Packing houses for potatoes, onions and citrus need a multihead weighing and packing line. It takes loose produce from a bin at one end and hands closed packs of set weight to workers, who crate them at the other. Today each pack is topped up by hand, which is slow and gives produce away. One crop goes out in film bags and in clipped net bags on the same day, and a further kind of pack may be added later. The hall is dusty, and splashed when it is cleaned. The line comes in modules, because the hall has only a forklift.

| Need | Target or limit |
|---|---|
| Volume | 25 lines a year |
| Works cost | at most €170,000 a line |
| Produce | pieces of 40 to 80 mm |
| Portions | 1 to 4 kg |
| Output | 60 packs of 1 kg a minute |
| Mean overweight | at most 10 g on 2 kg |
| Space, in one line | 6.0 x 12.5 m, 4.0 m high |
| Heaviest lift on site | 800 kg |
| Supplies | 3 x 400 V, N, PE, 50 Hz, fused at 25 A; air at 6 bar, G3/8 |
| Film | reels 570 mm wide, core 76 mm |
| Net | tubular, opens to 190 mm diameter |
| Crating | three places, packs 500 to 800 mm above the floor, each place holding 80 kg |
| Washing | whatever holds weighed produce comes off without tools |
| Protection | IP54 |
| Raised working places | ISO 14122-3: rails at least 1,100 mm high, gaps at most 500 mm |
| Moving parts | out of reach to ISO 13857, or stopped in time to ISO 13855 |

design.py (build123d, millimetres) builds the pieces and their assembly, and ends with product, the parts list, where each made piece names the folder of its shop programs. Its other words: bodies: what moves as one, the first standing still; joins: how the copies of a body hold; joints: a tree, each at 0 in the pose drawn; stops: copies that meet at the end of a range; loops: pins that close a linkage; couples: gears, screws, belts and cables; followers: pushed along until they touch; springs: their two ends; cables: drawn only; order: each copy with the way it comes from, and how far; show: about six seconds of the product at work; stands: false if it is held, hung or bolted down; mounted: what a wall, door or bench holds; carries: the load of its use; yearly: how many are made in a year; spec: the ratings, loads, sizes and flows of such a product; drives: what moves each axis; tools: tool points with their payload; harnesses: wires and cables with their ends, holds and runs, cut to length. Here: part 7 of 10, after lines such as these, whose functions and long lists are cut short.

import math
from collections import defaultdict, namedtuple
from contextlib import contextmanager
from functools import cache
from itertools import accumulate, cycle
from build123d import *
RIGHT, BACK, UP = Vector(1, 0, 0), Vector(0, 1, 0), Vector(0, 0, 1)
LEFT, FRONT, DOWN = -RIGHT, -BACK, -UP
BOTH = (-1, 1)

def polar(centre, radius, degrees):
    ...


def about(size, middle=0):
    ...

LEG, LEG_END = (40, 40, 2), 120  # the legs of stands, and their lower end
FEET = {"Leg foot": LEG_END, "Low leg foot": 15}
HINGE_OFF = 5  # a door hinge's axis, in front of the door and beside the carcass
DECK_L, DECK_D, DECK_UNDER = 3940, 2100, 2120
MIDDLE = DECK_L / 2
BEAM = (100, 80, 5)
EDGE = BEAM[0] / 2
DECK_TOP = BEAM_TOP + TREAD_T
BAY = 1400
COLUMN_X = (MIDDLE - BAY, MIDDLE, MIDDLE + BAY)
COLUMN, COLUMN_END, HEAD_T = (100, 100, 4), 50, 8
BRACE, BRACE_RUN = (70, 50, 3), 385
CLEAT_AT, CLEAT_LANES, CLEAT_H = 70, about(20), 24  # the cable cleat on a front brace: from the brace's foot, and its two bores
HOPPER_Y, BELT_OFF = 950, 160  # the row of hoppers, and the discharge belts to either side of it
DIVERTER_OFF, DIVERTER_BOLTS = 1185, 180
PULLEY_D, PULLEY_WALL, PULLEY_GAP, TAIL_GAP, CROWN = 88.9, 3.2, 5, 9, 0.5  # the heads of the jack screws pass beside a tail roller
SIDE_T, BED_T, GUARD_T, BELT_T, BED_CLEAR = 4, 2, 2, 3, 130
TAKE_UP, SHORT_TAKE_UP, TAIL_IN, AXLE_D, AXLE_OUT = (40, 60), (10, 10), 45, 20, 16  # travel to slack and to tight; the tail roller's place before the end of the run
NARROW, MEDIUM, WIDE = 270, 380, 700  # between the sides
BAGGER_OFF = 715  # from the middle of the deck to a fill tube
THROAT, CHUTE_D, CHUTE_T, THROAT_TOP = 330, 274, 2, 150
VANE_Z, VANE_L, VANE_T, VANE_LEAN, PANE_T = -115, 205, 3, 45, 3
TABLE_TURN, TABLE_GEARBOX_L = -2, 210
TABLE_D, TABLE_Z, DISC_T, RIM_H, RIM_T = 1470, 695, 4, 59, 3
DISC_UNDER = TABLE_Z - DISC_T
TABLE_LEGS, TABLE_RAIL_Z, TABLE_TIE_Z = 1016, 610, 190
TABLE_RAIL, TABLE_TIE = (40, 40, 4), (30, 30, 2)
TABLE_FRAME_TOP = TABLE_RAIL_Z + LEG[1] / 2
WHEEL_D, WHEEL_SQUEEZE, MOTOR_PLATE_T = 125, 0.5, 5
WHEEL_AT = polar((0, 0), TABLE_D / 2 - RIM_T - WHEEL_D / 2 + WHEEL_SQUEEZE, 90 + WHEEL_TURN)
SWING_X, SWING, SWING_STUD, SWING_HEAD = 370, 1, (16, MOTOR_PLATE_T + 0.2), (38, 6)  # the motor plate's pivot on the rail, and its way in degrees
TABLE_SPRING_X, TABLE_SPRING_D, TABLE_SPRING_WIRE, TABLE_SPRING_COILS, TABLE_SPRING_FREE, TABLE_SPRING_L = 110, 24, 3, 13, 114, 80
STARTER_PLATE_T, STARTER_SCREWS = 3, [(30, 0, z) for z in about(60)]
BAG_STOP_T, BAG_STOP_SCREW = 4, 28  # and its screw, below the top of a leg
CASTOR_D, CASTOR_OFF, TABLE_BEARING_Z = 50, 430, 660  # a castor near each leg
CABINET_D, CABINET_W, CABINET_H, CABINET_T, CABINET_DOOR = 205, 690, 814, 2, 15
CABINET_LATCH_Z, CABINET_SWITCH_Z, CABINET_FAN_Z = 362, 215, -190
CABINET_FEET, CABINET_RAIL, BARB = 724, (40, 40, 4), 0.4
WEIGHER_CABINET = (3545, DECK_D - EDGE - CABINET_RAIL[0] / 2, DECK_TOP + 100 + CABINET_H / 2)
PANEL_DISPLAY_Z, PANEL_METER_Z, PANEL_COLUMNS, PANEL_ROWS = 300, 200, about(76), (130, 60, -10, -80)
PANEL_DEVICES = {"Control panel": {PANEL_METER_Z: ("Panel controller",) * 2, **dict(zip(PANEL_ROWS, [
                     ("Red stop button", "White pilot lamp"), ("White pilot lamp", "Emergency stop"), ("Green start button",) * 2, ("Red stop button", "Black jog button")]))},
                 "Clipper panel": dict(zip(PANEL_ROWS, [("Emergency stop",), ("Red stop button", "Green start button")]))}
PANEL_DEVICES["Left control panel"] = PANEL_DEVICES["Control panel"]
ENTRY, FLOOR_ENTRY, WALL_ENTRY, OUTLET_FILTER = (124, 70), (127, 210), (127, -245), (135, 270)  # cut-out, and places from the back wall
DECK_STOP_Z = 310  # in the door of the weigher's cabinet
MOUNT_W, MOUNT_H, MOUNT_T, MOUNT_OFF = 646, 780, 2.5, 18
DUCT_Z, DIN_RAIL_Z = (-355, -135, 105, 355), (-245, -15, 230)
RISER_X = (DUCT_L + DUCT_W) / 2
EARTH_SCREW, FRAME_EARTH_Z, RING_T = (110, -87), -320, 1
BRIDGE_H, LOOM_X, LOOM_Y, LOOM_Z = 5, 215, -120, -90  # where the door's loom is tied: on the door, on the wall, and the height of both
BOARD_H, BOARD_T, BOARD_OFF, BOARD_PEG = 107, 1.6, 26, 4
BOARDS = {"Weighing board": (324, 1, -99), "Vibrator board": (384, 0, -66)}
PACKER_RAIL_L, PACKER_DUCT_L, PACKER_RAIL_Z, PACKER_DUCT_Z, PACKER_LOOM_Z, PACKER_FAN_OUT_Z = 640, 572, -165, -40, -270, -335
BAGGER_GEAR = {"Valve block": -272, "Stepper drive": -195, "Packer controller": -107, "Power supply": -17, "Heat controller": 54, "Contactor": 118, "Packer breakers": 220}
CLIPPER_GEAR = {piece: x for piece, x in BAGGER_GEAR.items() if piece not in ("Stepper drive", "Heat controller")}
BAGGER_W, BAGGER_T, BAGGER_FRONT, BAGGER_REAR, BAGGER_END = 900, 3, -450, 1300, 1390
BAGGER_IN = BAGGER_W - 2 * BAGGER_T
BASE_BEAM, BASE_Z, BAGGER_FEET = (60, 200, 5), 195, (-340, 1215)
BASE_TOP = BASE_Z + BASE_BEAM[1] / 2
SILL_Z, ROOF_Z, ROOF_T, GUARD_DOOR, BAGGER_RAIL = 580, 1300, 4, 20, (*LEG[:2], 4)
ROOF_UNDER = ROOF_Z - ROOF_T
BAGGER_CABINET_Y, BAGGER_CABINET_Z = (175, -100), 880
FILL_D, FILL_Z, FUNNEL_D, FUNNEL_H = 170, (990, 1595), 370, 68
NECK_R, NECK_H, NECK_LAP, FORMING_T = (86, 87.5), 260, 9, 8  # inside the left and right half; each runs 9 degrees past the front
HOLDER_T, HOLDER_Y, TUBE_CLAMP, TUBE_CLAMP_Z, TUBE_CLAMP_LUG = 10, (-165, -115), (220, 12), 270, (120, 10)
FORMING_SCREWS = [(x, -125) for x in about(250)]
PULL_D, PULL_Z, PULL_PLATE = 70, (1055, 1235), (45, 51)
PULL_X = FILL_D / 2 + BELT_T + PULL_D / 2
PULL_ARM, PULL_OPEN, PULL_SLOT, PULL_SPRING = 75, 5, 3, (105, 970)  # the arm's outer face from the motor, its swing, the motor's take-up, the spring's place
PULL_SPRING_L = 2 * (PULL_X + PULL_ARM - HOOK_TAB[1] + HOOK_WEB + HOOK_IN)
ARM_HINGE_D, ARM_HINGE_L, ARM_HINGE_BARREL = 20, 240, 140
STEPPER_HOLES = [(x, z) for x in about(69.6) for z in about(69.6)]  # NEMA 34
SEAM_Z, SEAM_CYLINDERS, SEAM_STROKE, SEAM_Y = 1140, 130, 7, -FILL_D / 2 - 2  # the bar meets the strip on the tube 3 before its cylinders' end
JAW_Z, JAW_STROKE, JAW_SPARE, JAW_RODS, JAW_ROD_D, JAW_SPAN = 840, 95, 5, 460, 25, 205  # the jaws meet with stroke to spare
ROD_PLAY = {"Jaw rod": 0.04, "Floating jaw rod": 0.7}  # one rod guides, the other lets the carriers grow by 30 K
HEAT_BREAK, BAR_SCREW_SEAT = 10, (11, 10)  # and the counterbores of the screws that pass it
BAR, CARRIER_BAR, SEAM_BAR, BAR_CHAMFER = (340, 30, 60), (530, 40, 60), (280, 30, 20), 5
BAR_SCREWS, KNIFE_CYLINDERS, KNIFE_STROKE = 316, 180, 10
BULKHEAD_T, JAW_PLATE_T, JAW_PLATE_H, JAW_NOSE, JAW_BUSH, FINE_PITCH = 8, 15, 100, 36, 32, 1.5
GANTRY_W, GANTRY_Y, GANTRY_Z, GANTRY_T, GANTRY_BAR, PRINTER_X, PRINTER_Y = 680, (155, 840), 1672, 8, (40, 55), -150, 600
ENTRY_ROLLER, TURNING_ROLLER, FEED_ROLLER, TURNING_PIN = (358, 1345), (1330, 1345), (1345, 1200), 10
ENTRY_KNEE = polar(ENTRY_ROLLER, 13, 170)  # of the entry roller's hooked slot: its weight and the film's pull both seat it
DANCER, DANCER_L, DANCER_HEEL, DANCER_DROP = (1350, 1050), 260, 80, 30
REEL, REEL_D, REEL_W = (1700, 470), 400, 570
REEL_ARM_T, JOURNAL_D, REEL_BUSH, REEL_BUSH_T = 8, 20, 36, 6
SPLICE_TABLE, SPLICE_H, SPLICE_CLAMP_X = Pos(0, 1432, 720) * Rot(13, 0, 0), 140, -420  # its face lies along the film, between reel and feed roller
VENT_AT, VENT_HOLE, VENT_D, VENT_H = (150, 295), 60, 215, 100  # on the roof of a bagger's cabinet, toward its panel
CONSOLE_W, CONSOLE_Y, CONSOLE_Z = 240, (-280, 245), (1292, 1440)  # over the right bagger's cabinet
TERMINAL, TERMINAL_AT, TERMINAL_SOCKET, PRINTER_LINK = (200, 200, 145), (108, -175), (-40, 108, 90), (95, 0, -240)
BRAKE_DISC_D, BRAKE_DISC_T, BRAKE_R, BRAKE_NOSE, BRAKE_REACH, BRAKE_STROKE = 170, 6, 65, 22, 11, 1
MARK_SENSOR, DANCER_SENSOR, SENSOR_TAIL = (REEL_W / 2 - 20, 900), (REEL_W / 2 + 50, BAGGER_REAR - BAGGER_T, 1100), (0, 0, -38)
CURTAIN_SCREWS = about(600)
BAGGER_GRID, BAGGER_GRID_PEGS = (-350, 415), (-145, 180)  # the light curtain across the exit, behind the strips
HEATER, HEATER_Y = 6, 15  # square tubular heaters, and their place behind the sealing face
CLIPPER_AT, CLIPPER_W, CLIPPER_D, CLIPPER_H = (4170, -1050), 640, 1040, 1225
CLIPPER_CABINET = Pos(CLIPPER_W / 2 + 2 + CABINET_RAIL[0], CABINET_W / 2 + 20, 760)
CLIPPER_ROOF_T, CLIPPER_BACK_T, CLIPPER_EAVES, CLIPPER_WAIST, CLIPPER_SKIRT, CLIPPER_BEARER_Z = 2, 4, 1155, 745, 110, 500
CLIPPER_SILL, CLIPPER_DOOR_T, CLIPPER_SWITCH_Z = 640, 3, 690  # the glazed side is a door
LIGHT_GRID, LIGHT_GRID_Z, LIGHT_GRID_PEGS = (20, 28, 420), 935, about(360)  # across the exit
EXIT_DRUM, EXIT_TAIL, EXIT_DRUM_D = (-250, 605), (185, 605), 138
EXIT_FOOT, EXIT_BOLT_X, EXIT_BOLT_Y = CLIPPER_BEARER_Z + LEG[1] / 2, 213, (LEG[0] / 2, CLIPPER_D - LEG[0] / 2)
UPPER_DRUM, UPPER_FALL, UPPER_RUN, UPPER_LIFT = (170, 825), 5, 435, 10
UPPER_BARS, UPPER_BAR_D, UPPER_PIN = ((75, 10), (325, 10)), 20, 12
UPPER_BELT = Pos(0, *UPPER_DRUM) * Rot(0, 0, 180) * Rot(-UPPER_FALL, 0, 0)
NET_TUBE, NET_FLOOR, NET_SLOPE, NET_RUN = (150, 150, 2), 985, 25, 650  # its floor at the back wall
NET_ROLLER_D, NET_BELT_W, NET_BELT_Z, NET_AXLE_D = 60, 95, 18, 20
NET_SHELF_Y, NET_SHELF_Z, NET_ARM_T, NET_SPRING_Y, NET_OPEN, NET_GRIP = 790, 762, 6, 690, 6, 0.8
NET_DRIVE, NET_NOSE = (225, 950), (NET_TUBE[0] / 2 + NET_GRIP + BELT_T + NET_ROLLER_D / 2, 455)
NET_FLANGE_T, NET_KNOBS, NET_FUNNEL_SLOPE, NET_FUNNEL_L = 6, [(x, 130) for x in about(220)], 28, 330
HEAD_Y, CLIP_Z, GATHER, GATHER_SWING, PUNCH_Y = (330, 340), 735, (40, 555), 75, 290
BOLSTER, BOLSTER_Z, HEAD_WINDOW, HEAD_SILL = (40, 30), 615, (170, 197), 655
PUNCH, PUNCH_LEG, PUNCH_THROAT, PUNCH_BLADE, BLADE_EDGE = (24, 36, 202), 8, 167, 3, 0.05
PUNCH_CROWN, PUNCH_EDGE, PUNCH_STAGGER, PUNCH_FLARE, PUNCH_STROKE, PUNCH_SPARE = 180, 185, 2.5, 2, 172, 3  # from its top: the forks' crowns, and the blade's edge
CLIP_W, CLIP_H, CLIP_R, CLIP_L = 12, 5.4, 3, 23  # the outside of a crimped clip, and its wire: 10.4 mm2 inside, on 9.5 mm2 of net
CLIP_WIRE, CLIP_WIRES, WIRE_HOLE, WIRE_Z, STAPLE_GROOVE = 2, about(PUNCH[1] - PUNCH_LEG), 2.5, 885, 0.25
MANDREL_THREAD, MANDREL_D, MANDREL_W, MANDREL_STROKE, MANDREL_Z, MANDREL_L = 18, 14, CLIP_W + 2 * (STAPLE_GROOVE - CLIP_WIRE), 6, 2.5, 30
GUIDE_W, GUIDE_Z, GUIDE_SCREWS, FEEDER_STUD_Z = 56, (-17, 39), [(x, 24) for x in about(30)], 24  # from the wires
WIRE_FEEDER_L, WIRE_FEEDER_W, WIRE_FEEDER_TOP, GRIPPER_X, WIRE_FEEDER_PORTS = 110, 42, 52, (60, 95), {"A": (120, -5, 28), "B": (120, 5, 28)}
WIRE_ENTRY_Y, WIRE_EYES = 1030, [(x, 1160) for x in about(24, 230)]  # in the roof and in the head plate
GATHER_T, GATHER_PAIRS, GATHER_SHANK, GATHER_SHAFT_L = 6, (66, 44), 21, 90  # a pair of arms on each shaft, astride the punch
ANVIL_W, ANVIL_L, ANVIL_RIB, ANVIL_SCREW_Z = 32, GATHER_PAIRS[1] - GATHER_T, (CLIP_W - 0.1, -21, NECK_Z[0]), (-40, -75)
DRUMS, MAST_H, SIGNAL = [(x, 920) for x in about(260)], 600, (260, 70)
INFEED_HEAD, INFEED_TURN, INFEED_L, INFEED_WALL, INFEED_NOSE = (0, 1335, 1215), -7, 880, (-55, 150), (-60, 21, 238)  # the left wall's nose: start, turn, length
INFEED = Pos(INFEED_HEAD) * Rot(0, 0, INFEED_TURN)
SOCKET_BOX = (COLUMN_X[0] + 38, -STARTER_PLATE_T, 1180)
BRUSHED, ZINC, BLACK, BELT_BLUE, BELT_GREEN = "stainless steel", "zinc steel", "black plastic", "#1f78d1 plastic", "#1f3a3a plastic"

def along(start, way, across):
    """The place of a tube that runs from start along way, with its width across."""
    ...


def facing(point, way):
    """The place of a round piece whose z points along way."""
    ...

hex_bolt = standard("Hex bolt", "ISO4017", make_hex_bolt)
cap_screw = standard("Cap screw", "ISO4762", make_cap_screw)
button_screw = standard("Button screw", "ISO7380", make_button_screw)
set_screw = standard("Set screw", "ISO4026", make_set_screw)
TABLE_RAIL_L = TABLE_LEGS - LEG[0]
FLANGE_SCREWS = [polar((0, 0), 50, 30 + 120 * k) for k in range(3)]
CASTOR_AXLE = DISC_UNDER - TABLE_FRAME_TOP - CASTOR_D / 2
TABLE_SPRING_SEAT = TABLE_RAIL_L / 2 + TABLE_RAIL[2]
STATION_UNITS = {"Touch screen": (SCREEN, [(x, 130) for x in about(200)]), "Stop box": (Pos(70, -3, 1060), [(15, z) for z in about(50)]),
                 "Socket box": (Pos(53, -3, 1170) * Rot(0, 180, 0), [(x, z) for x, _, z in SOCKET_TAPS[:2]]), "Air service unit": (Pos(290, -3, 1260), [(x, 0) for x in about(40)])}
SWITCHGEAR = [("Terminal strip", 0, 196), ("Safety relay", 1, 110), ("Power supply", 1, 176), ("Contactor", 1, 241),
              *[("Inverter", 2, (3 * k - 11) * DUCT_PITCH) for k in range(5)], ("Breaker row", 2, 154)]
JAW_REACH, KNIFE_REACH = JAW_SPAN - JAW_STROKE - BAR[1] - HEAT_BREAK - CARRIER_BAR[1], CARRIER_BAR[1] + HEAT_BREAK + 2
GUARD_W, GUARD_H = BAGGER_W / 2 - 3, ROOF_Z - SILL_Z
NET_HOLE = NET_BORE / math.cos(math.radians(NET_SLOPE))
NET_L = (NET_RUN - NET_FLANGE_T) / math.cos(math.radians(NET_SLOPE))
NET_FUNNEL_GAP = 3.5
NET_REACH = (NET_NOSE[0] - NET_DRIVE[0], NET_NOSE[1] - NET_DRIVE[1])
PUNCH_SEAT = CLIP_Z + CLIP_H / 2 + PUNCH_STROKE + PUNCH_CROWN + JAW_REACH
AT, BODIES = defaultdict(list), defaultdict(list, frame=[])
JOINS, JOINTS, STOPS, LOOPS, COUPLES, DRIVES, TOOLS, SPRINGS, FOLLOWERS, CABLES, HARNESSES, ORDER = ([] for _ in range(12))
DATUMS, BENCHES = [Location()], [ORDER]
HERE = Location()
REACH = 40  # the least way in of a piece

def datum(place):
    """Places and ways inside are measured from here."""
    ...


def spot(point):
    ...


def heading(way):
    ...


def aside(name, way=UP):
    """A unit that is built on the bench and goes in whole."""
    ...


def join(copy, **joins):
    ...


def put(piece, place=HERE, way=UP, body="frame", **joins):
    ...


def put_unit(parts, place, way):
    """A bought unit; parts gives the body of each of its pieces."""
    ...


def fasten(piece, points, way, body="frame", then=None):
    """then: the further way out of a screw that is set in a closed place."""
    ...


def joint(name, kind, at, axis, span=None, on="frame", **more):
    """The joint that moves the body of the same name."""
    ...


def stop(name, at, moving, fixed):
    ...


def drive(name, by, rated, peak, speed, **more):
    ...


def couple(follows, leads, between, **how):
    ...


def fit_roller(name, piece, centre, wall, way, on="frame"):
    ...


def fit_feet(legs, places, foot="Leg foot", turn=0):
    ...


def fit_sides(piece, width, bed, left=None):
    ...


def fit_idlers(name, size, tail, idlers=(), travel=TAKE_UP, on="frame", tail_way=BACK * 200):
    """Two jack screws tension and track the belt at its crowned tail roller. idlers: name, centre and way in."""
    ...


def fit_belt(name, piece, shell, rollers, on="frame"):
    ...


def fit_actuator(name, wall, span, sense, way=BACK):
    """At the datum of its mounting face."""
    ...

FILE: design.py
def erect_diverter(name, s):
    """The vane leans outward, and sends the portion to the bagger. On the right, the outer leg's end wall stops short, so a whole portion runs out under it."""
    face, outward, kind = (CHUTE_D + CHUTE_T) / 2, Rot(0, 0, 90 - 90 * s), "Diverter short" if s > 0 else "Diverter"
    with datum(Pos(MIDDLE + s * DIVERTER_OFF, HOPPER_Y - BELT_OFF, DECK_UNDER)):
        with aside(name, DOWN * 200):
            back = put("Diverter open back" if s > 0 else "Diverter back", Pos(0, face, 0) * outward)
            walls = [put(roof, outward * Rot(0, 0, turn), FRONT, weld=back) for roof, turn in ((f"{kind} roof", 0), ("Diverter short roof", 180))]
            if s > 0:
                put("Slide", Pos(0, CHUTE_D / 2 + CHUTE_T, 0), BACK + UP, weld=walls)
            walls.append(put("Diverter saddle", outward, FRONT, weld=back))
            with aside(f"{name} vane", FRONT * 320):
                shaft = put("Vane shaft", Pos(0, 0, VANE_Z), body=name)
                put("Vane", Pos(0, 0, VANE_Z) * Rot(0, s * VANE_LEAN, 0), UP + RIGHT * s, name, weld=shaft)
            with datum(Pos(0, CHUTE_D / 2 + CHUTE_T, VANE_Z)):
                fit_actuator(name, CHUTE_T, (0, 2 * VANE_LEAN), -s)
            front = put("Diverter front", Pos(0, -face, 0) * outward, FRONT, weld=walls)
            put("Vane bush", Pos(0, -CHUTE_D / 2 - CHUTE_T, VANE_Z), FRONT, snap=front)
            put("Diverter pane", Pos(0, -face - (CHUTE_T + PANE_T) / 2, 0) * outward, FRONT, glue=front)
        fasten(hex_bolt(10, 20), [(s * (THROAT / 2 - CHUTE_T), y, BEAM[1] / 2) for y in about(DIVERTER_BOLTS)], RIGHT * -s, then=[UP * 300])


def fit_box(piece, place, then=None):
    """On the starter plate at that place."""
    with datum(place):
        put(piece, way=FRONT)
        fasten(hex_bolt(6, 12), [Vector(p) + BACK * STARTER_PLATE_T for p in STARTER_SCREWS], BACK, then=then)


def fit_table_drive(name, s):
    """Gives the wheel."""
    swing, turning, pivot = f"{name} swing", f"{name} drive", (s * SWING_X, TABLE_LEGS / 2, TABLE_FRAME_TOP)
    seats = [(s * TABLE_SPRING_X, TABLE_SPRING_SEAT + y, TABLE_RAIL_Z) for y in (0, TABLE_SPRING_L)]
    SPRINGS.append({"copy": put("Table spring", facing(seats[0], BACK), BACK), "from": ["frame", spot(seats[0])], "to": [swing, spot(seats[1])]})
    put("Table motor plate" if s > 0 else "Left table motor plate", Pos(0, 0, TABLE_FRAME_TOP), BACK * 60, swing)
    fasten("Swing stud", [pivot], UP)
    joint(swing, "hinge", pivot, UP * s, (0, SWING))
    with datum(Pos(-s * WHEEL_AT[0], WHEEL_AT[1], TABLE_FRAME_TOP)):
        box, shaft = put_unit({"Table gearbox": swing, "Table gearbox shaft": turning}, HERE, DOWN * 80)
        fasten(hex_bolt(6, 20), [(*p, MOTOR_PLATE_T) for p in FLANGE_SCREWS], UP, swing)
        joint(turning, "hinge", (0, 0, -30), UP, on=swing)
        drive(turning, (box, shaft), 33, 60, 280)
        return put("Friction wheel", Pos(0, 0, 22), UP, turning, press=shaft)


def erect_table(number, x, y, side, foot):
    name, half = f"table {number}", TABLE_LEGS / 2
    corners = [(half, -half), (half, half), (-half, half), (-half, -half)]
    with datum(Pos(x, y, FEET[foot] - LEG_END) * Rot(0, 0, TABLE_TURN)), aside(name, FRONT * 600):
        middle = put("Table rail", along((0, -TABLE_RAIL_L / 2, TABLE_RAIL_Z), BACK, LEFT))
        rails = {v: put("Table rail", Pos(-TABLE_RAIL_L / 2, v, TABLE_RAIL_Z), weld=middle) for v in about(TABLE_LEGS)}
        legs = [put("Short leg", along((u, v, LEG_END), UP, RIGHT), DOWN, weld=rails[v]) for u, v in corners]
        ties = [put("Table tie", along((u, -TABLE_RAIL_L / 2, TABLE_TIE_Z), BACK, LEFT), RIGHT * u, weld=pair) for u, pair in zip(about(TABLE_RAIL_L + TABLE_TIE[0]), (legs[2:], legs[:2]))]
        put("Table tie", Pos(-TABLE_RAIL_L / 2, 0, TABLE_TIE_Z), DOWN, weld=ties)
        spindle = put("Table spindle", Pos(0, 0, TABLE_FRAME_TOP), weld=middle)
        starter = Pos(25 - half, half - LEG[0] / 2 - STARTER_PLATE_T, TABLE_RAIL_Z - 68)
        put("Starter plate", starter, FRONT, weld=legs[2])
        if number != 2:
            put("Starter plate", Pos(30 - half, LEG[0] / 2 - half, TABLE_RAIL_Z - 68), BACK, weld=legs[3])
        tyre = fit_table_drive(name, side)
        fit_feet(legs, corners, foot)
        fit_box("Table starter", starter)
        for k, (u, v) in enumerate(((u, v) for v in rails for u in about(2 * CASTOR_OFF)), 1):
            with datum(Pos(u, v, TABLE_FRAME_TOP) * Rot(0, 0, math.degrees(math.atan2(v, u)))):
                put_unit({"Castor fork": "frame", "Castor wheel": f"{name} castor {k}"}, HERE, UP * 60)
                joint(f"{name} castor {k}", "hinge", (0, 0, CASTOR_AXLE), RIGHT)
        with aside(f"{name} top"):
            disc = put("Table disc", Pos(0, 0, DISC_UNDER), body=name)
            rim = put("Table rim", Pos(0, 0, TABLE_Z + 3), UP, name, weld=disc)
            hub = put("Table hub", Pos(0, 0, TABLE_BEARING_Z), DOWN, name, weld=disc)
            inner, outer = put_unit({"Table bearing inner": "frame", "Table bearing outer": name}, Pos(0, 0, TABLE_BEARING_Z), DOWN)
            join(inner, press=spindle)
            join(outer, press=hub)
        put("Bag stop", Pos(half + LEG[0] / 2, -half, TABLE_FRAME_TOP), RIGHT * 250 + FRONT * 250)
        fasten(button_screw(6, 50), [(half + LEG[0] / 2 + BAG_STOP_T, -half, TABLE_FRAME_TOP - BAG_STOP_SCREW)], RIGHT)
        joint(name, "hinge", (0, 0, TABLE_BEARING_Z + 7), UP)
        couple(name, f"{name} drive", (rim, tyre), friction=True)
        stop(f"{name} swing", 0, tyre, rim)
        TOOLS.append({"on": disc, "at": spot((0, 0, TABLE_Z)), "payload_kg": 100})


def hang_door(name, corner, run, inward, carcass, door, swing=90, catch=None, **more):
    """corner: where the planes of the door's face and of the carcass's side meet; run: from there along the door; catch: what keeps it shut."""
    axis = Vector(corner) - (run + inward) * HINGE_OFF
    fixed, moving = put_unit({"Hinge leaf": "frame", "Hinge door leaf": name}, along(axis, run, inward), -run - inward)
    join(fixed, weld=carcass)
    join(moving, weld=door)
    joint(name, "hinge", axis, inward.cross(run), (0, swing), holds_by=[catch, door] if catch else "hand", **more)
    stop(name, 0, door, carcass)
    if swing == 90:
        stop(name, swing, door, fixed)


def weld_mounting_plate(shell):
    """The rails are spot-welded to the plate, and the plate into the shell."""
    with aside("mounting plate", LEFT * 700), datum(Pos(0, -MOUNT_OFF, 0)):
        mount = put("Mounting plate", weld=shell)
        return mount, [put("DIN rail", Pos(0, 0, z), FRONT, weld=mount) for z in DIN_RAIL_Z]


def fit_switchgear(mount, rails):
    EARTH_BOLTS["plate"], = fasten(hex_bolt(6, 12), [(EARTH_SCREW[0], -RING_T, EARTH_SCREW[1])], FRONT)
    for z in DUCT_Z:
        put("Wiring duct", Pos(0, 0, z), FRONT * CABINET_D, snap=mount)
    for s in BOTH:
        put("Riser duct", Pos(s * RISER_X, 0, 0) * Rot(0, -90, 0), FRONT * CABINET_D, snap=mount)
    for piece, row, x in SWITCHGEAR:
        put(piece, Pos(x, 0, DIN_RAIL_Z[row]), FRONT * CABINET_D, snap=rails[row])
    for board, (_, row, x) in BOARDS.items():
        carrier = put(f"{board} carrier", Pos(x, 0, DIN_RAIL_Z[row]), FRONT * CABINET_D, snap=rails[row])
        put(board, Pos(x, -BOARD_OFF, DIN_RAIL_Z[row]) * Rot(90, 0, 0), FRONT * CABINET_D, snap=carrier)


Cabinet = namedtuple("Cabinet", "inside panel copies devices")  # the place of its back wall's middle, facing -y; its copies by piece; those in its panel, by row
CABINETS = {}
EARTH_BOLTS = {}


CABINET_INSIDE = Pos(CABINET_T, 0, 0) * Rot(0, 0, 90)


def weld_cabinet(name, carriers, panel, front, carcass="Cabinet shell"):
    """panel: the end, -1 or 1 along y, that faces the operator or the weigher; the door hangs at the other. front: the piece that closes the panel's end."""
    packer, end = front in PANEL_DEVICES, (CABINET_W - CABINET_T) / 2
    with aside(f"{name} cabinet", RIGHT if packer else UP * 900):
        shell = put(carcass, weld=[] if packer else carriers)
        with datum(CABINET_INSIDE):
            rails = put("Long DIN rail", Pos(0, 0, PACKER_RAIL_Z), FRONT * CABINET_D, weld=shell) if packer else weld_mounting_plate(shell)
        far, near = (put(piece, Pos(CABINET_D / 2, s * panel * end, 0) * Rot(180 * (s == panel == -1), 0, 0), BACK * s * panel, weld=[shell, *carriers] if packer else shell)
                     for s, piece in zip(BOTH, ("Packer cabinet end" if packer else "Cabinet end", front)))
        if not packer:
            put("Tie bridge", CABINET_INSIDE * Pos(CABINET_W / 2 - CABINET_T, LOOM_Y, LOOM_Z) * Rot(0, 0, 90), FRONT * 40, weld=far)
            for piece, (x, z) in (("Wall gland plate", WALL_ENTRY), ("Outlet filter", OUTLET_FILTER)):
                put(piece, Pos(x, -CABINET_W / 2, z), FRONT, snap=near)
            fit_gland_plate("Floor", shell)
    CABINETS[name] = Cabinet(DATUMS[-1] * CABINET_INSIDE, panel, {"Cabinet shell": shell, "wall": far, "front": near, "rails": rails}, defaultdict(list))


def fit_gland_plate(kind, shell):
    return put(f"{kind} gland plate", Pos(*FLOOR_ENTRY, -CABINET_H / 2) * Rot(0, 0, 90) * Rot(90, 0, 0), DOWN, snap=shell)

def fit_cabinet(name, gear=None):
    """Fits out a painted carcass. gear: a packer's units on the rail."""
    door, latch, face = f"{name} cabinet door", f"{name} cabinet latch", CABINET_D + CABINET_DOOR
    _, panel, copies, devices = CABINETS[name]
    shell, far, near, rails = (copies[part] for part in ("Cabinet shell", "wall", "front", "rails"))

    def fit(piece, *how, **joins):
        copies[piece] = put(piece, *how, **joins)

    if gear:
        copies["glands"] = fit_gland_plate(name.split()[-1].capitalize(), shell)
    with datum(CABINET_INSIDE):
        if gear:
            fit("Packer duct", Pos(0, 0, PACKER_DUCT_Z), FRONT * CABINET_D, glue=shell)
            for piece, x in gear.items():
                fit(piece, Pos(x, 0, PACKER_RAIL_Z), FRONT * CABINET_D, snap=rails)
        else:
            with datum(Pos(0, -MOUNT_OFF, 0)):
                fit_switchgear(*rails)
    if gear:
        with datum(Pos(CABINET_D / 2, panel * CABINET_W / 2, 0) * Rot(0, 0, 90 + 90 * panel)):
            devices[PANEL_DISPLAY_Z].append(put("Display", Pos(0, 0, PANEL_DISPLAY_Z), FRONT, snap=near))
            for z, row in PANEL_DEVICES[near.rpartition("-")[0]].items():
                for x, piece in zip(PANEL_COLUMNS[::panel], row):
                    devices[z].append(put(piece, Pos(x, 0, z), FRONT * 80, snap=near))
    outside = Pos(face, 0, 0) * Rot(0, 0, 90)
    with aside(door, [DOWN * 16, RIGHT * 100]):
        leaf = copies["door"] = put("Cabinet door" if gear else "Deck cabinet door", outside, UP, door)
        hang_door(door, (face, -panel * CABINET_W / 2, 0), BACK * panel, LEFT, far, leaf, after={latch: 90})
        with datum(outside):
            lock = put_unit({"Latch housing": door, "Latch cam": latch}, Pos(0, 0, CABINET_LATCH_Z), BACK)
            join(lock[0], weld=leaf)
            joint(latch, "hinge", (0, 10, CABINET_LATCH_Z), BACK, on=door, holds_by=lock)
            fit("Earth tab", Pos(-155 * panel, CABINET_T, 0) * Rot(0, 90 - 90 * panel, 0), BACK, door, weld=leaf)
            fit("Main switch", Pos(0, 0, CABINET_SWITCH_Z), FRONT * 80, door, snap=leaf)
            fit("Filter fan", Pos(0, 0, CABINET_FAN_Z), FRONT * 60, door, snap=leaf)
            if not gear:
                fit("Emergency stop", Pos(LOOM_X, 0, DECK_STOP_Z), FRONT * 80, door, snap=leaf)
                put("Tie bridge", Pos(LOOM_X, CABINET_T, LOOM_Z), BACK, door, weld=leaf)
            put("Door gasket", HERE, BACK * 80, door, glue=leaf)


def fit_cylinder(piece, point, way, on, body, reach=70):
    return put_unit({piece: on, f"{piece} rod": body}, facing(point, way), way * -reach)


def cylinder_axis(name, copies, at, way, stroke, newtons, speed, on="frame", **more):
    joint(name, "slide", at, way, (0, stroke), on=on, **more)
    drive(name, copies, newtons, newtons, speed)


def weld_bagger_frame(name):
    with aside(f"{name} frame"):
        roof = put("Bagger roof", Pos(0, 0, ROOF_Z))
        across = [roof, put("Bulkhead", Pos(0, JAW_SPAN, JAW_Z), DOWN, weld=roof), put("Bagger back", Pos(0, BAGGER_REAR, BASE_TOP), DOWN, weld=roof)]
        put("Jaw stay", way=DOWN * 250, weld=across[1])
        put("Seam bracket", Pos(0, SEAM_Y - SEAM_STROKE - 30 - KNIFE_REACH, SEAM_Z), DOWN, weld=roof)
        sides, posts, bases, arms = [], [], [], []
        for s in BOTH:
            sides.append(put("Bagger side", Pos(s * (BAGGER_W - BAGGER_T) / 2, 0, 0), RIGHT * s, weld=across))
            bases.append(put("Bagger base beam", along((s * (BAGGER_IN - BASE_BEAM[0]) / 2, BAGGER_FRONT, BASE_Z), BACK, LEFT), DOWN * 60, weld=[sides[-1], across[2]]))
            posts.append(put("Bagger post", along((s * (BAGGER_IN - LEG[0]) / 2, BAGGER_FRONT + LEG[0] / 2, BASE_TOP), UP, RIGHT), FRONT, weld=[bases[-1], sides[-1]]))
            arms.append(put("Reel arm", Pos(s * (BAGGER_W + REEL_ARM_T) / 2, *REEL), RIGHT * s, weld=sides[-1]))
        put("Splicing table", SPLICE_TABLE, BACK * 400, weld=arms)
        for z in (SILL_Z + LEG[1] / 2, ROOF_Z - LEG[1] / 2):
            put("Bagger rail", Pos(LEG[0] - BAGGER_IN / 2, BAGGER_FRONT + LEG[0] / 2, z), FRONT, weld=posts)
        put("Gantry plate", Pos(0, 0, GANTRY_Z), weld=roof)
    return sides, bases, arms


def fit_jaws(name, side):
    with datum(Pos(0, 0, JAW_Z)):
        for rod, x in zip(ROD_PLAY, about(JAW_RODS)):
            put(rod, Pos(x, 0, 0), FRONT)
        for jaw, turn in ((f"{name} rear jaw", 0), (f"{name} front jaw", 180)):
            with aside(jaw, FRONT * 400), datum(Rot(0, 0, turn) * Pos(0, JAW_STROKE + BAR[1] + HEAT_BREAK, 0)):
                carrier = put("Jaw carrier", body=jaw)
                for x in about(JAW_RODS):
                    put("Jaw bush", Pos(x, 0, 0), BACK, jaw, press=carrier)
                if turn:
                    knives = [fit_cylinder("Short cylinder", (x, CARRIER_BAR[1], 0), FRONT, jaw, f"{name} knife") for x in about(KNIFE_CYLINDERS)]
                    put("Knife", Pos(0, CARRIER_BAR[1] - KNIFE_REACH, 0) * Rot(0, 0, 180), FRONT, f"{name} knife")
                    cylinder_axis(f"{name} knife", knives[0], (KNIFE_CYLINDERS / 2, 30, 0), FRONT, KNIFE_STROKE, 240, 300, jaw)
                put("Heat break", Pos(0, -HEAT_BREAK, 0), FRONT, jaw)
                bar = put("Seal bar", Pos(0, -BAR[1] - HEAT_BREAK, 0), FRONT, jaw)
                with datum(Pos(0, HEATER_Y - BAR[1] - HEAT_BREAK, 0) * Rot(0, 0, turn + 90 - 90 * side)):
                    put("Jaw heater", HERE, RIGHT * BAR[0], jaw, press=bar)
                fasten(button_screw(6, 50), [(x, CARRIER_BAR[1] - BAR_SCREW_SEAT[1], 0) for x in about(BAR_SCREWS)], BACK, jaw)
        put("Jaw plate", Pos(0, -JAW_SPAN, 0), FRONT)
        fasten(hex_bolt(10, 40), [(x, -JAW_SPAN, 0) for x in about(JAW_RODS)], FRONT)
        for jaw, way in ((f"{name} rear jaw", FRONT), (f"{name} front jaw", BACK)):
            cylinder_axis(jaw, fit_cylinder("Jaw cylinder", way * -JAW_SPAN, way, "frame", jaw), way * -150, way, JAW_STROKE, 1150, 500)


def fit_pull_belt(name, s, bulkhead):
    """Motor, idler and belt swing as one arm, which the spring draws against the fill tube. Gives the belt."""
    x, outward, arm = s * PULL_X, Rot(0, 90 - 90 * s, 0), f"{name} arm"
    axis = (s * (PULL_X + PULL_ARM - (PULL_PLATE[1] - PULL_PLATE[0]) / 2), JAW_SPAN - BULKHEAD_T - ARM_HINGE_D / 2, PULL_Z[1] - 95)
    with aside(arm, FRONT * 100):
        carrier = put("Right pull plate" if s > 0 else "Left pull plate", Pos(x, 0, PULL_Z[1]), body=arm)
        fixed, moving = put_unit({"Arm hinge pin": "frame", "Arm hinge barrel": arm}, Pos(axis), BACK)
    join(fixed, weld=bulkhead)
    join(moving, weld=carrier)
    joint(arm, "hinge", axis, UP * s, (0, PULL_OPEN))
    motor = put_unit({"Pull motor": arm, "Pull motor rotor": name}, Pos(x, PULL_PLATE[1], PULL_Z[1]) * outward, [BACK * 40, DOWN * 900])
    fasten(cap_screw(5, 12), [(x + u, PULL_PLATE[0], PULL_Z[1] + v) for u, v in STEPPER_HOLES], FRONT, arm)
    pulley = put("Pull pulley", Pos(x, 0, PULL_Z[1]) * outward, FRONT, name)
    fasten(set_screw(6, 12), [(x + s * 18, 31, PULL_Z[1])], RIGHT * s, name)
    _, idler = put_unit({"Pull idler stud": arm, "Pull idler": f"{name} idler"}, Pos(x, 0, PULL_Z[0]), FRONT)
    for body, z in ((name, PULL_Z[1]), (f"{name} idler", PULL_Z[0])):
        joint(body, "hinge", (x, 0, z), FRONT * s, on=arm)
    loop = put("Pull belt", Pos(x, 0, PULL_Z[0]), FRONT * 50, arm)
    couple(f"{name} idler", name, (idler, pulley), belt=loop)
    drive(name, motor, 3, 4.5, 1800)
    return loop


def fit_film_pull(name):
    """Gives the belt of each arm."""
    belts = {f"{name} {hand} pull arm": fit_pull_belt(f"{name} {hand} pull", s, nearest("Bulkhead", (0, 0, JAW_Z))) for hand, s in HANDS.items()}
    hooks = [(x, *PULL_SPRING) for x in about(PULL_SPRING_L)]
    spring = put("Pull spring", Pos(hooks[0]) * Rot(0, 90, 0), DOWN * 400, next(iter(belts)))
    SPRINGS.append({"copy": spring, **{end: [arm, spot(hook)] for end, arm, hook in zip(("from", "to"), belts, hooks)}})
    return belts


def fit_forming_set(name):
    """Gives the fill tube."""
    low, top = (z - ROOF_Z - FORMING_T for z in FILL_Z)
    with datum(Pos(0, 0, ROOF_Z + FORMING_T)):
        with aside(f"{name} forming set", FRONT * 700):
            base = put("Forming plate", Pos(0, 0, -FORMING_T))
            put("Collar wing", way=UP * NECK_H, weld=[put("Collar neck", weld=base), base])
            holder = put("Tube holder", way=FRONT, weld=base)
            ring = put("Tube clamp", Pos(0, 0, TUBE_CLAMP_Z), UP * 80, weld=holder)
            put("Funnel", Pos(0, 0, top), weld=holder)
        fasten(hex_bolt(8, 20), [(*p, 0) for p in FORMING_SCREWS], UP, then=[FRONT * 400])
        with aside(f"{name} fill tube", DOWN * 850):
            fill_tube = put("Fill tube", Pos(0, 0, low), clamp=ring)
            put("Seam strip", Pos(0, 0, SEAM_Z - ROOF_Z - FORMING_T), FRONT, glue=fill_tube)
        fasten(hex_bolt(6, 20), [(TUBE_CLAMP_LUG[0], -TUBE_CLAMP_LUG[1], TUBE_CLAMP_Z + TUBE_CLAMP[1] / 2)], FRONT)
    return fill_tube


def fit_unwind(name, sides, arms):
    """When the dancer rises past its sensor, the brake lets go and the feed roller draws film off the reel."""
    for body, centre, way in ((f"{name} entry roller", ENTRY_ROLLER, [Vector(0, *ENTRY_KNEE) - Vector(0, *ENTRY_ROLLER), UP * 180]), (f"{name} turning roller", TURNING_ROLLER, UP * 100)):
        axle, _ = put_unit({"Film roller axle": "frame", "Film roller": body}, Pos(0, *centre), way)
        join(axle, rests=sides)
        joint(body, "hinge", (0, *centre), RIGHT)
    drive(f"{name} film feed", fit_roller(f"{name} film feed", "Film feed roller", FEED_ROLLER, BAGGER_T, BACK * 100), 1.5, 4, 1400)
    dancer, reel = f"{name} dancer", f"{name} reel"
    with datum(Pos(0, *DANCER) * Rot(-DANCER_DROP, 0, 0)):
        joint(dancer, "hinge", (0, 0, 0), RIGHT, (0, 2 * DANCER_DROP), holds_by="load")
        with aside(dancer, BACK * 100):
            put("Dancer arm", Pos(5.5 - BAGGER_IN / 2, 0, 0), body=dancer)
            put("Dancer arm", Pos(BAGGER_IN / 2 - 5.5, 0, 0), body=dancer)
            fit_roller(f"{dancer} roller", "Dancer roller", (DANCER_L, 0), 10, UP, dancer)
        for s in BOTH:
            fasten("Short shoulder screw", [(s * (BAGGER_IN / 2 - 12), 0, 0)], RIGHT * -s)
    with datum(SPLICE_TABLE):
        put("Film clamp", Pos(SPLICE_CLAMP_X, 0, 0), BACK)
    with datum(Pos(0, *REEL)):
        for s, arm in zip(BOTH, arms):
            put("Reel bearing", Pos(s * (BAGGER_W + REEL_BUSH_T) / 2, 0, 0), RIGHT * s, glue=arm)
        seat = (BAGGER_W / 2, 0, -BRAKE_R)
        cylinder_axis(f"{reel} brake", put_unit({"Reel brake": "frame", "Reel brake pad": f"{reel} brake"}, facing(seat, RIGHT), LEFT), seat, RIGHT, BRAKE_STROKE, 185, 50)
        with aside(reel, [UP * 60, BACK * 400]):
            shaft = put("Reel shaft", body=reel)
            put("Brake disc", facing((BAGGER_W / 2 + BRAKE_REACH + BRAKE_STROKE, 0, 0), RIGHT), RIGHT, reel, weld=shaft)
            put("Core chuck", Pos(REEL_W / 2, 0, 0), LEFT * 820, reel, clamp=shaft)
            put("Film reel", way=LEFT * 800, body=reel)
            put("Core chuck", Rot(0, 0, 180) * Pos(REEL_W / 2, 0, 0), LEFT * 250, reel, clamp=shaft)
        joint(reel, "hinge", (0, 0, 0), RIGHT, lifts_off=True)


def erect_bagger(name, s, cabinet_y):
    """A pallet truck brings it in from behind, and sets it down on its feet."""
    cabinet = Pos(s * (BAGGER_W / 2 + CABINET_RAIL[0]), cabinet_y, BAGGER_CABINET_Z) * Rot(0, 0, 90 - 90 * s)
    with datum(Pos(MIDDLE + s * BAGGER_OFF, HOPPER_Y - BELT_OFF)), aside(name, [UP * 5, BACK * 400, RIGHT * -s * 120, BACK * 1900]):
        sides, bases, arms = weld_bagger_frame(name)
        with datum(cabinet):
            weld_cabinet(name, [sides[s > 0]], -s, *(("Control panel", "Right vented shell") if s > 0 else ("Left control panel", "Left vented shell")))
        if s > 0:
            with datum(Pos(BAGGER_W / 2, 0, 0)):
                put("Console", way=UP * 200, weld=sides[1])
                put("Printer terminal", Pos(*TERMINAL_AT, CONSOLE_Z[1]))
        for x in about(BAGGER_IN - BASE_BEAM[0]):
            for y in BAGGER_FEET:
                put("Levelling foot", Pos(x, y, 0), DOWN * 60)
        belts = fit_film_pull(name)
        face = SEAM_Y - SEAM_STROKE
        seam = [fit_cylinder("Short cylinder", (0, face - 30 - KNIFE_REACH, z), BACK, "frame", f"{name} seam bar") for z in about(SEAM_CYLINDERS, SEAM_Z)]
        with aside(f"{name} seam bar", BACK), datum(Pos(0, face, SEAM_Z)):
            bar = put("Seam bar", body=f"{name} seam bar")
            put("Seam heater", along((0, -HEATER_Y, 0), DOWN, BACK * s), DOWN * SEAM_BAR[0], f"{name} seam bar", press=bar)
        cylinder_axis(f"{name} seam bar", seam[0], (0, face - 70, SEAM_Z - SEAM_CYLINDERS / 2), BACK, SEAM_STROKE, 240, 200)
        fit_jaws(name, s)
        switch = put("Twin guard switch", Pos(0, BAGGER_FRONT + LEG[0] / 2, ROOF_Z - LEG[1]), [DOWN * 15, FRONT * 100])
        put("Film sensor", Pos(*MARK_SENSOR, ROOF_UNDER), DOWN)
        put("Film sensor", facing(DANCER_SENSOR, BACK), [FRONT * 80, DOWN * 1050])
        fill_tube = fit_forming_set(name)
        for arm, loop in belts.items():
            stop(arm, 0, loop, fill_tube)
        put("Printer", Pos(PRINTER_X, PRINTER_Y, GANTRY_Z), [RIGHT * 100, BACK * 400])
        fasten(hex_bolt(8, 20), [(x, PRINTER_Y, GANTRY_Z + GANTRY_T) for x in about(120, PRINTER_X)], UP)
        fit_unwind(name, sides, arms)
        for k, *walls in zip(BOTH, sides, bases):
            put("Bagger light grid", Pos(k * (BAGGER_IN / 2 - BASE_BEAM[0]), *BAGGER_GRID) * Rot(0, 0, 90 + 90 * k), [LEFT * k * 100, DOWN * 60, FRONT * 300], snap=walls)
        put("Bagger curtain", Pos(0, BAGGER_FRONT + LEG[0], SILL_Z + LEG[1] / 2), BACK)
        fasten(cap_screw(5, 12), [(x, BAGGER_FRONT + LEG[0] + 2, SILL_Z + LEG[1] / 2) for x in CURTAIN_SCREWS], BACK)
        for k, hand, side in zip(BOTH, ("left", "right"), sides):
            door, y, z = f"{name} {hand} door", BAGGER_FRONT - GUARD_DOOR, SILL_Z + GUARD_H / 2
            middle = Pos(k * (BAGGER_W / 2 - 1 - GUARD_W / 2), y, z)
            leaf = put("Guard door", middle * Rot(0, 90 - 90 * k, 0), FRONT, door)
            hang_door(door, (k * BAGGER_W / 2, y, z), RIGHT * -k, BACK, side, leaf, catch=switch)
            put("Guard pane", middle, FRONT, door, glue=leaf)
        with datum(cabinet):
            fit_cabinet(name, BAGGER_GEAR)
            put("Vent dome", Pos(VENT_AT[0], -s * VENT_AT[1], CABINET_H / 2), snap=CABINETS[name].copies["Cabinet shell"])


def erect_station():
    """The weigher's cabinet on the deck, and its screen, stop button and air inlet below."""
    put("Starter plate", Pos(SOCKET_BOX), FRONT, weld="Column-1")
    fit_box("Socket box", Pos(SOCKET_BOX), [UP * 120, FRONT * 800])
    for s in BOTH:
        x, z = polar((BAY - EDGE, DECK_UNDER - HEAD_T - BRACE_RUN), CLEAT_AT, 135)
        fasten("Cable cleat", [(MIDDLE + s * x, EDGE - BRACE[1] / 2, z)], FRONT)
    with datum(Pos(COLUMN_X[2], 0, 0)):
        put("Station plate", way=FRONT, weld="Cable column-1")
        for piece, (place, screws) in STATION_UNITS.items():
            with datum(place):
                put(piece, way=FRONT)
                fasten(hex_bolt(6, 12), [(x, 3, z) for x, z in screws], BACK)
    with datum(Pos(WEIGHER_CABINET) * Rot(0, 0, -90)):
        stands = [put("Cabinet rail", along((-CABINET_RAIL[0] / 2, y, DECK_TOP - WEIGHER_CABINET[2]), UP, RIGHT), weld=tread) for y, tread in zip(about(600), ("Rear tread-1", "Cabinet tread-1"))]
        weld_cabinet("weigher", stands, -1, "Cabinet entry end")
        fit_cabinet("weigher")


def fit_gather_arms(name, s, pair, bolster):
    """Two arms on one shaft gather the net on both sides of the punch. The right pair carries the anvil."""
    with datum(Pos(s * GATHER[0], HEAD_Y[1], GATHER[1])):
        _, pinion = fit_actuator(name, HEAD_Y[1] - HEAD_Y[0], (0, GATHER_SWING), -s, [BACK * 80, DOWN * 700])
        with aside(name, [FRONT * 120, DOWN * 900]):
            shaft = put("Gather shaft", body=name, press=pinion)
            with datum(Rot(0, s * GATHER_SWING, 0) * Pos(-s * GATHER[0], PUNCH_Y - HEAD_Y[1], CLIP_Z - GATHER[1])):
                lands, _ = (put(piece, Pos(0, y, 0) * Rot(0, 0, 90 - 90 * s), FRONT * GATHER_SHAFT_L, name, weld=shaft) for piece, y in zip(("Gather arm", "Front gather arm"), about(-pair)))
                if s > 0:
                    lands = put("Anvil", HERE, LEFT * 80, name)
                    fasten(button_screw(6, 50), [(0, -(pair + GATHER_T) / 2, z) for z in ANVIL_SCREW_Z], FRONT, name)
                    put("Cutting pad", Pos(0, 0, ANVIL_RIB[2]), UP, name, glue=lands)
    stop(name, GATHER_SWING, lands, bolster)


def weld_clipper_frame(corners):
    """One weldment with its panels and the infeed's trough; it is painted before anything is fitted. Gives the roof, the posts and the bolster."""
    roof = put("Clipper roof", Pos(0, CLIPPER_D / 2, CLIPPER_H) * Rot(-90, 0, 0))
    posts = [put("Clipper post", along((*p, LEG_END), UP, holes), DOWN * 80, weld=roof) for p, holes in zip(corners, (RIGHT, LEFT, FRONT, FRONT))]
    for k in (0, 2):
        put("Clipper bearer", Pos(LEG[0] - CLIPPER_W / 2, corners[k][1], CLIPPER_BEARER_Z), DOWN, weld=posts[k:k + 2])
    head = put("Clip head plate", Pos(0, HEAD_Y[0], CLIP_Z), DOWN, weld=roof)
    put("Punch bracket", Pos(0, PUNCH_Y, PUNCH_SEAT), DOWN, weld=head)
    bolster = put("Bolster", Pos(BOLSTER[0] / 2 - GATHER_SHANK, PUNCH_Y, BOLSTER_Z), FRONT, weld=head)
    put("Net lip", Pos(0, HEAD_Y[1], HEAD_SILL), BACK, weld=head)
    mast = put("Wire mast", Pos(0, DRUMS[0][1], CLIPPER_H), weld=roof)
    put("Mast head", Pos(0, DRUMS[0][1], CLIPPER_H + MAST_H), weld=mast)
    back = put("Clipper back", Pos(0, CLIPPER_D, NET_FLOOR), BACK, weld=posts[2:])
    put("Net shelf", Pos(0, 0, NET_SHELF_Z), [FRONT * 60, LEFT * 700], weld=[back, *posts[2:]])
    put("Net funnel", Pos(0, CLIPPER_D + CLIPPER_BACK_T + NET_FUNNEL_GAP, NET_FLOOR), BACK, weld=back)
    with datum(INFEED):
        stand = put("Chute stand", way=BACK * 400, weld=back)
        with aside("infeed trough", UP * 400):
            sides = fit_sides("Infeed side", NARROW, put("Infeed bed"), "Infeed wall")
            put("Transfer chute", way=UP * 250, weld=sides)
        join(stand, weld=sides)
    put("Clipper side", Pos(-CLIPPER_W / 2 - 1, 0, CLIPPER_SKIRT), LEFT, weld=[*posts[::2], head])
    wall = put("Clipper wall", Pos(CLIPPER_W / 2 + 1, 0, CLIPPER_SKIRT), RIGHT, weld=[*posts[1::2], head])
    put("Clipper apron", Pos(0, 0, CLIPPER_SKIRT), FRONT, weld=posts[:2])
    with datum(CLIPPER_CABINET):
        weld_cabinet("clipper", [wall], -1, "Clipper panel")
    return roof, posts, bolster


def fit_drum_belt(name, piece, run, way, on="frame"):
    """A narrow belt round a motor roller and a take-up roller."""
    drum = fit_roller(name, "Belt drum", (0, 0), SIDE_T, way, on)
    fit_belt(name, piece, drum[1], fit_idlers(name, "Narrow", (run, 0), travel=SHORT_TAKE_UP, on=on), on)
    drive(name, drum, 3.5, 9, 520)


def fit_exit_belts():
    """The two belts take the portion in its net straight in front of the clip head, and draw it clear. The upper one presses with its weight."""
    rise = math.degrees(math.asin((EXIT_DRUM_D - PULLEY_D) / 2 / math.dist(EXIT_DRUM, EXIT_TAIL)))
    with aside("exit belt", FRONT * 1400):
        bed = put("Exit bed", Pos(0, *EXIT_DRUM) * Rot(-rise, 0, 0) * Pos(0, 20, (EXIT_DRUM_D - PULLEY_D) / 2))
        sides = fit_sides("Exit side", MEDIUM, bed, "Left exit side")
        drum = fit_roller("exit belt", "Exit drum", EXIT_DRUM, SIDE_T, FRONT * 150)
        fit_belt("exit belt", "Exit belt", drum[1], fit_idlers("exit belt", "Medium", EXIT_TAIL, travel=SHORT_TAKE_UP))
        drive("exit belt", drum, 18, 36, 250)
    for y, out in zip(EXIT_BOLT_Y, ([FRONT * 400], [FRONT * 100, UP * 130, LEFT * 600])):
        fasten(hex_bolt(8, 20), [(x, y, EXIT_FOOT + SIDE_T) for x in about(2 * EXIT_BOLT_X)], UP, then=out)
    arm = "upper belt lift"
    with aside(arm, [UP * 50, FRONT * 600]), datum(UPPER_BELT):
        channel = put("Upper belt frame", body=arm)
        _, rest = (put("Upper belt bar", Pos(0, *bar), RIGHT * MEDIUM, arm, weld=channel) for bar in UPPER_BARS)
        joint(arm, "hinge", (0, *UPPER_BARS[0]), RIGHT, (0, UPPER_LIFT), lifts_off=True, holds_by="load")
        fit_drum_belt("upper belt", "Upper belt", UPPER_RUN, FRONT * 100, arm)
    stop(arm, 0, rest, sides[0])


def fit_net_feed(hand, s):
    """The motor roller's axle is the arm's pivot. Gives the arm and its belt."""
    name, arm, flip = f"{hand} net feed", f"{hand} net arm", Rot(0, 90 - 90 * s, 0)
    nose = (s * NET_REACH[0], NET_REACH[1], 0)
    with datum(Pos(s * NET_DRIVE[0], NET_DRIVE[1], NET_SHELF_Z)), aside(arm, [UP * 16, LEFT * 700]):
        put("Net arm", Pos(0, 0, NET_ARM_T / 2) * flip, body=arm)
        motor = put_unit({"Net roller axle": "frame", "Net roller": name}, HERE, UP)
        _, idler = put_unit({"Net idler axle": arm, "Net roller": f"{name} idler"}, Pos(nose), UP)
        loop = put("Net belt", Pos(0, 0, NET_BELT_Z + NET_BELT_W / 2) * flip, UP * 120, arm)
        joint(arm, "hinge", (0, 0, NET_ARM_T / 2), UP * s, (0, NET_OPEN))
        joint(name, "hinge", (0, 0, NET_BELT_Z), UP * s)
        joint(f"{name} idler", "hinge", nose, UP * s, on=arm)
    couple(f"{name} idler", name, (idler, motor[1]), belt=loop)
    drive(name, motor, 1.8, 4.5, 600)
    return arm, loop


def erect_clipper():
    half = (CLIPPER_W - LEG[0]) / 2
    corners = [(x, y) for y in (LEG[0] / 2, CLIPPER_D - LEG[0] / 2) for x in (-half, half)]
    with datum(Pos(*CLIPPER_AT)), aside("clipper", Plane(INFEED).x_dir * 800):
        roof, posts, bolster = weld_clipper_frame(corners)
        for post, s in zip(posts, BOTH):
            put("Light grid", Pos(s * (half - LEG[0] / 2), LEG[0] / 2, LIGHT_GRID_Z) * Rot(0, 0, 90 + 90 * s), [LEFT * s * 40, BACK * 80, LEFT * 900], snap=post)
        for (hand, s), pair in zip(HANDS.items(), GATHER_PAIRS):
            fit_gather_arms(f"{hand} gather arm", s, pair, bolster)
        ram = fit_cylinder("Punch cylinder", (0, PUNCH_Y, PUNCH_SEAT), DOWN, "frame", "clip punch", 300)
        put("Clip punch", Pos(0, PUNCH_Y, PUNCH_SEAT - JAW_REACH), [DOWN * REACH, FRONT * 400], "clip punch")
        cylinder_axis("clip punch", ram, (0, PUNCH_Y, PUNCH_SEAT), DOWN, PUNCH_STROKE, 1820, 500)
        with datum(Pos(0, PUNCH_Y, WIRE_Z)):
            with aside("punch guide", [DOWN * 48, FRONT * 400]):
                put("Punch guide")
                for name, turn in (("rear mandrel", 0), ("front mandrel", 180)):
                    with datum(Rot(0, 0, turn) * Pos(0, PUNCH[1] / 2 + 0.3, MANDREL_Z)):
                        with aside(name, BACK):
                            put_unit({"Mandrel sleeve": "frame", "Mandrel plunger": name}, HERE, BACK)
                            nose = put("Mandrel", way=FRONT, body=name)
                        joint(name, "slide", (0, 0, 0), BACK, (0, MANDREL_STROKE))
                        FOLLOWERS.append({"joint": name, "between": [nose, "Clip punch-1"], "toward": -1})
                feeder = put_unit({"Wire feeder": "frame", "Wire feeder gripper": "wire feed"}, Pos(GUIDE_W / 2, 0, 0), RIGHT)
            fasten(hex_bolt(6, 20), [(x, HEAD_Y[1] - PUNCH_Y, z) for x, z in GUIDE_SCREWS], BACK, then=[LEFT * 400])
            cylinder_axis("wire feed", feeder, (100, 0, -4), LEFT, CLIP_L, 430, 300)
        put("Punch dome", Pos(0, PUNCH_Y, CLIPPER_H), UP * 160, rests=roof)
        fit_exit_belts()
        with datum(INFEED):
            fit_drum_belt("infeed belt", "Infeed belt", INFEED_L - TAIL_IN, UP * 400)
        with datum(CLIPPER_CABINET):
            fit_cabinet("clipper", CLIPPER_GEAR)
        fit_feet(posts[:2], corners[:2])
        fit_feet(posts[2:], corners[2:], turn=180)
        switch = put("Guard switch", Plane((-half, CLIPPER_D - LEG[0], CLIPPER_SWITCH_Z), x_dir=UP, z_dir=BACK).location, FRONT)
        feeds = [fit_net_feed("right", 1)]
        with datum(Pos(0, CLIPPER_D, NET_FLOOR)):
            with aside("net tube", [LEFT * 20, FRONT * 44, LEFT * 500]):  # loaded on the bench, and hung in through the door
                net_line = along((0, -NET_FLANGE_T, NET_HOLE / 2), *(Vector(0, *polar((0, 0), 1, turn + NET_SLOPE)) for turn in (180, 90)))
                net = put("Net", net_line, Plane(net_line).x_dir * NET_L, rests=put("Net tube", net_line, FRONT, weld=put("Net tube flange")))
            for x, z in NET_KNOBS:
                fasten("Star knob", [(x, -NET_FLANGE_T, z)], FRONT, then=[RIGHT * x / 4, DOWN * 280, FRONT * 60, LEFT * 600])
        feeds.insert(0, fit_net_feed("left", -1))
        hooks = [(x, NET_SPRING_Y, NET_SHELF_Z + NET_ARM_T / 2) for x in about(PULL_SPRING_L)]
        spring = put("Pull spring", Pos(hooks[0]) * Rot(0, 90, 0), DOWN * 800, feeds[0][0])
        SPRINGS.append({"copy": spring, **{end: [arm, spot(hook)] for end, (arm, _), hook in zip(("from", "to"), feeds, hooks)}})
        for arm, loop in feeds:
            stop(arm, 0, loop, net)
        door, face = "clipper door", -CLIPPER_W / 2 - CLIPPER_DOOR_T
        leaf = put("Clipper door", Pos(-CLIPPER_W / 2, 0, 0), LEFT, door)
        hang_door(door, (face, 0, 910), BACK, RIGHT, posts[0], leaf, 60, switch)
        put("Clipper pane", Pos(face - 2, 0, CLIPPER_WAIST), LEFT, door, glue=leaf)
        put("Clipper curtain", Pos(0, -6, CLIPPER_H - 50), FRONT)
        fasten(cap_screw(5, 12), [(x, -6, CLIPPER_H - 50) for x in about(440)], FRONT)
        put("Signal lamp", Pos(*SIGNAL, CLIPPER_H) * Rot(-90, 0, 0), UP * 60, snap=roof)
        for (x, y), (u, w), lane in zip(DRUMS, WIRE_EYES, CLIP_WIRES[::-1]):
            put("Wire guide", Pos(x, y - 35, CLIPPER_H + MAST_H + 6))
            put("Wire drum", Pos(x, y, CLIPPER_H), rests=roof)
            over = [(-90, 165, UP), (-130, MAST_H - 24, UP), (-70, MAST_H + 36, BACK), (40, MAST_H + 36, BACK), (240, MAST_H + 6, DOWN), (WIRE_ENTRY_Y - y, 0, DOWN)]
            route = [((x, y + v, CLIPPER_H + z), way) for v, z, way in over] + [
                ((x, WIRE_ENTRY_Y - 70, w), FRONT), ((u, 600, w), FRONT), ((u, HEAD_Y[0], w), FRONT), ((u + 10, PUNCH_Y + lane - 20, w - 60), DOWN),
                ((GUIDE_W / 2 + WIRE_FEEDER_L, PUNCH_Y + lane, WIRE_Z), LEFT), ((PUNCH[0] / 2 + 1, PUNCH_Y + lane, WIRE_Z), LEFT)]
            CABLES.append({"d": CLIP_WIRE, "finish": ZINC, "through": [["frame", spot(point), heading(way)] for point, way in route]})


# ---------------------------------------------------------------- wires and hoses

Node = namedtuple("Node", "point way is_end")  # where a free length begins
PLUG_L = {"ferrule": 5, "ring M6": 11, "spade 6.3": 12, "M8 3": 32, "M12 power": 50, "M12 4": 40, "M12 5": 40, "pluggable": 10}
PHASES, EARTH = {"1": "brown", "2": "black", "3": "grey"}, "green-yellow"
DUCT_LANES = cycle([(y, z) for z in (0, -9, 9) for y in (-32, -22, -42, -12, -52)])


def place_of(copy):
    piece, _, number = copy.rpartition("-")
    return AT[piece][int(number) - 1]

def nearest(piece, point):
    """The copy that lies next to a point of the datum."""
    return min((f"{piece}-{k + 1}" for k in range(len(AT[piece]))), key=lambda copy: (place_of(copy).position - Vector(spot(point))).length)


def listing(vector):
    return [round(v, 3) + 0 for v in vector]


def curve_length(a, between, b):
    """Of a smooth curve from node to node through the points between."""
    points = [a.point, *between, b.point]
    chords = [(q - p).normalized() for p, q in zip(points, points[1:])]
    first, last = (node.way * (1 if node.is_end or node.way.dot(chord) > 0 else -1) for node, chord in ((a, chords[0]), (b, -chords[-1])))
    ways, total = [first, *((u + v).normalized() for u, v in zip(chords, chords[1:])), -last], 0
    for p, q, chord, u, v in zip(points, points[1:], chords, ways, ways[1:]):
        total += (q - p).length * (1 + (2 - chord.dot(u + v)) / 6)
    return total
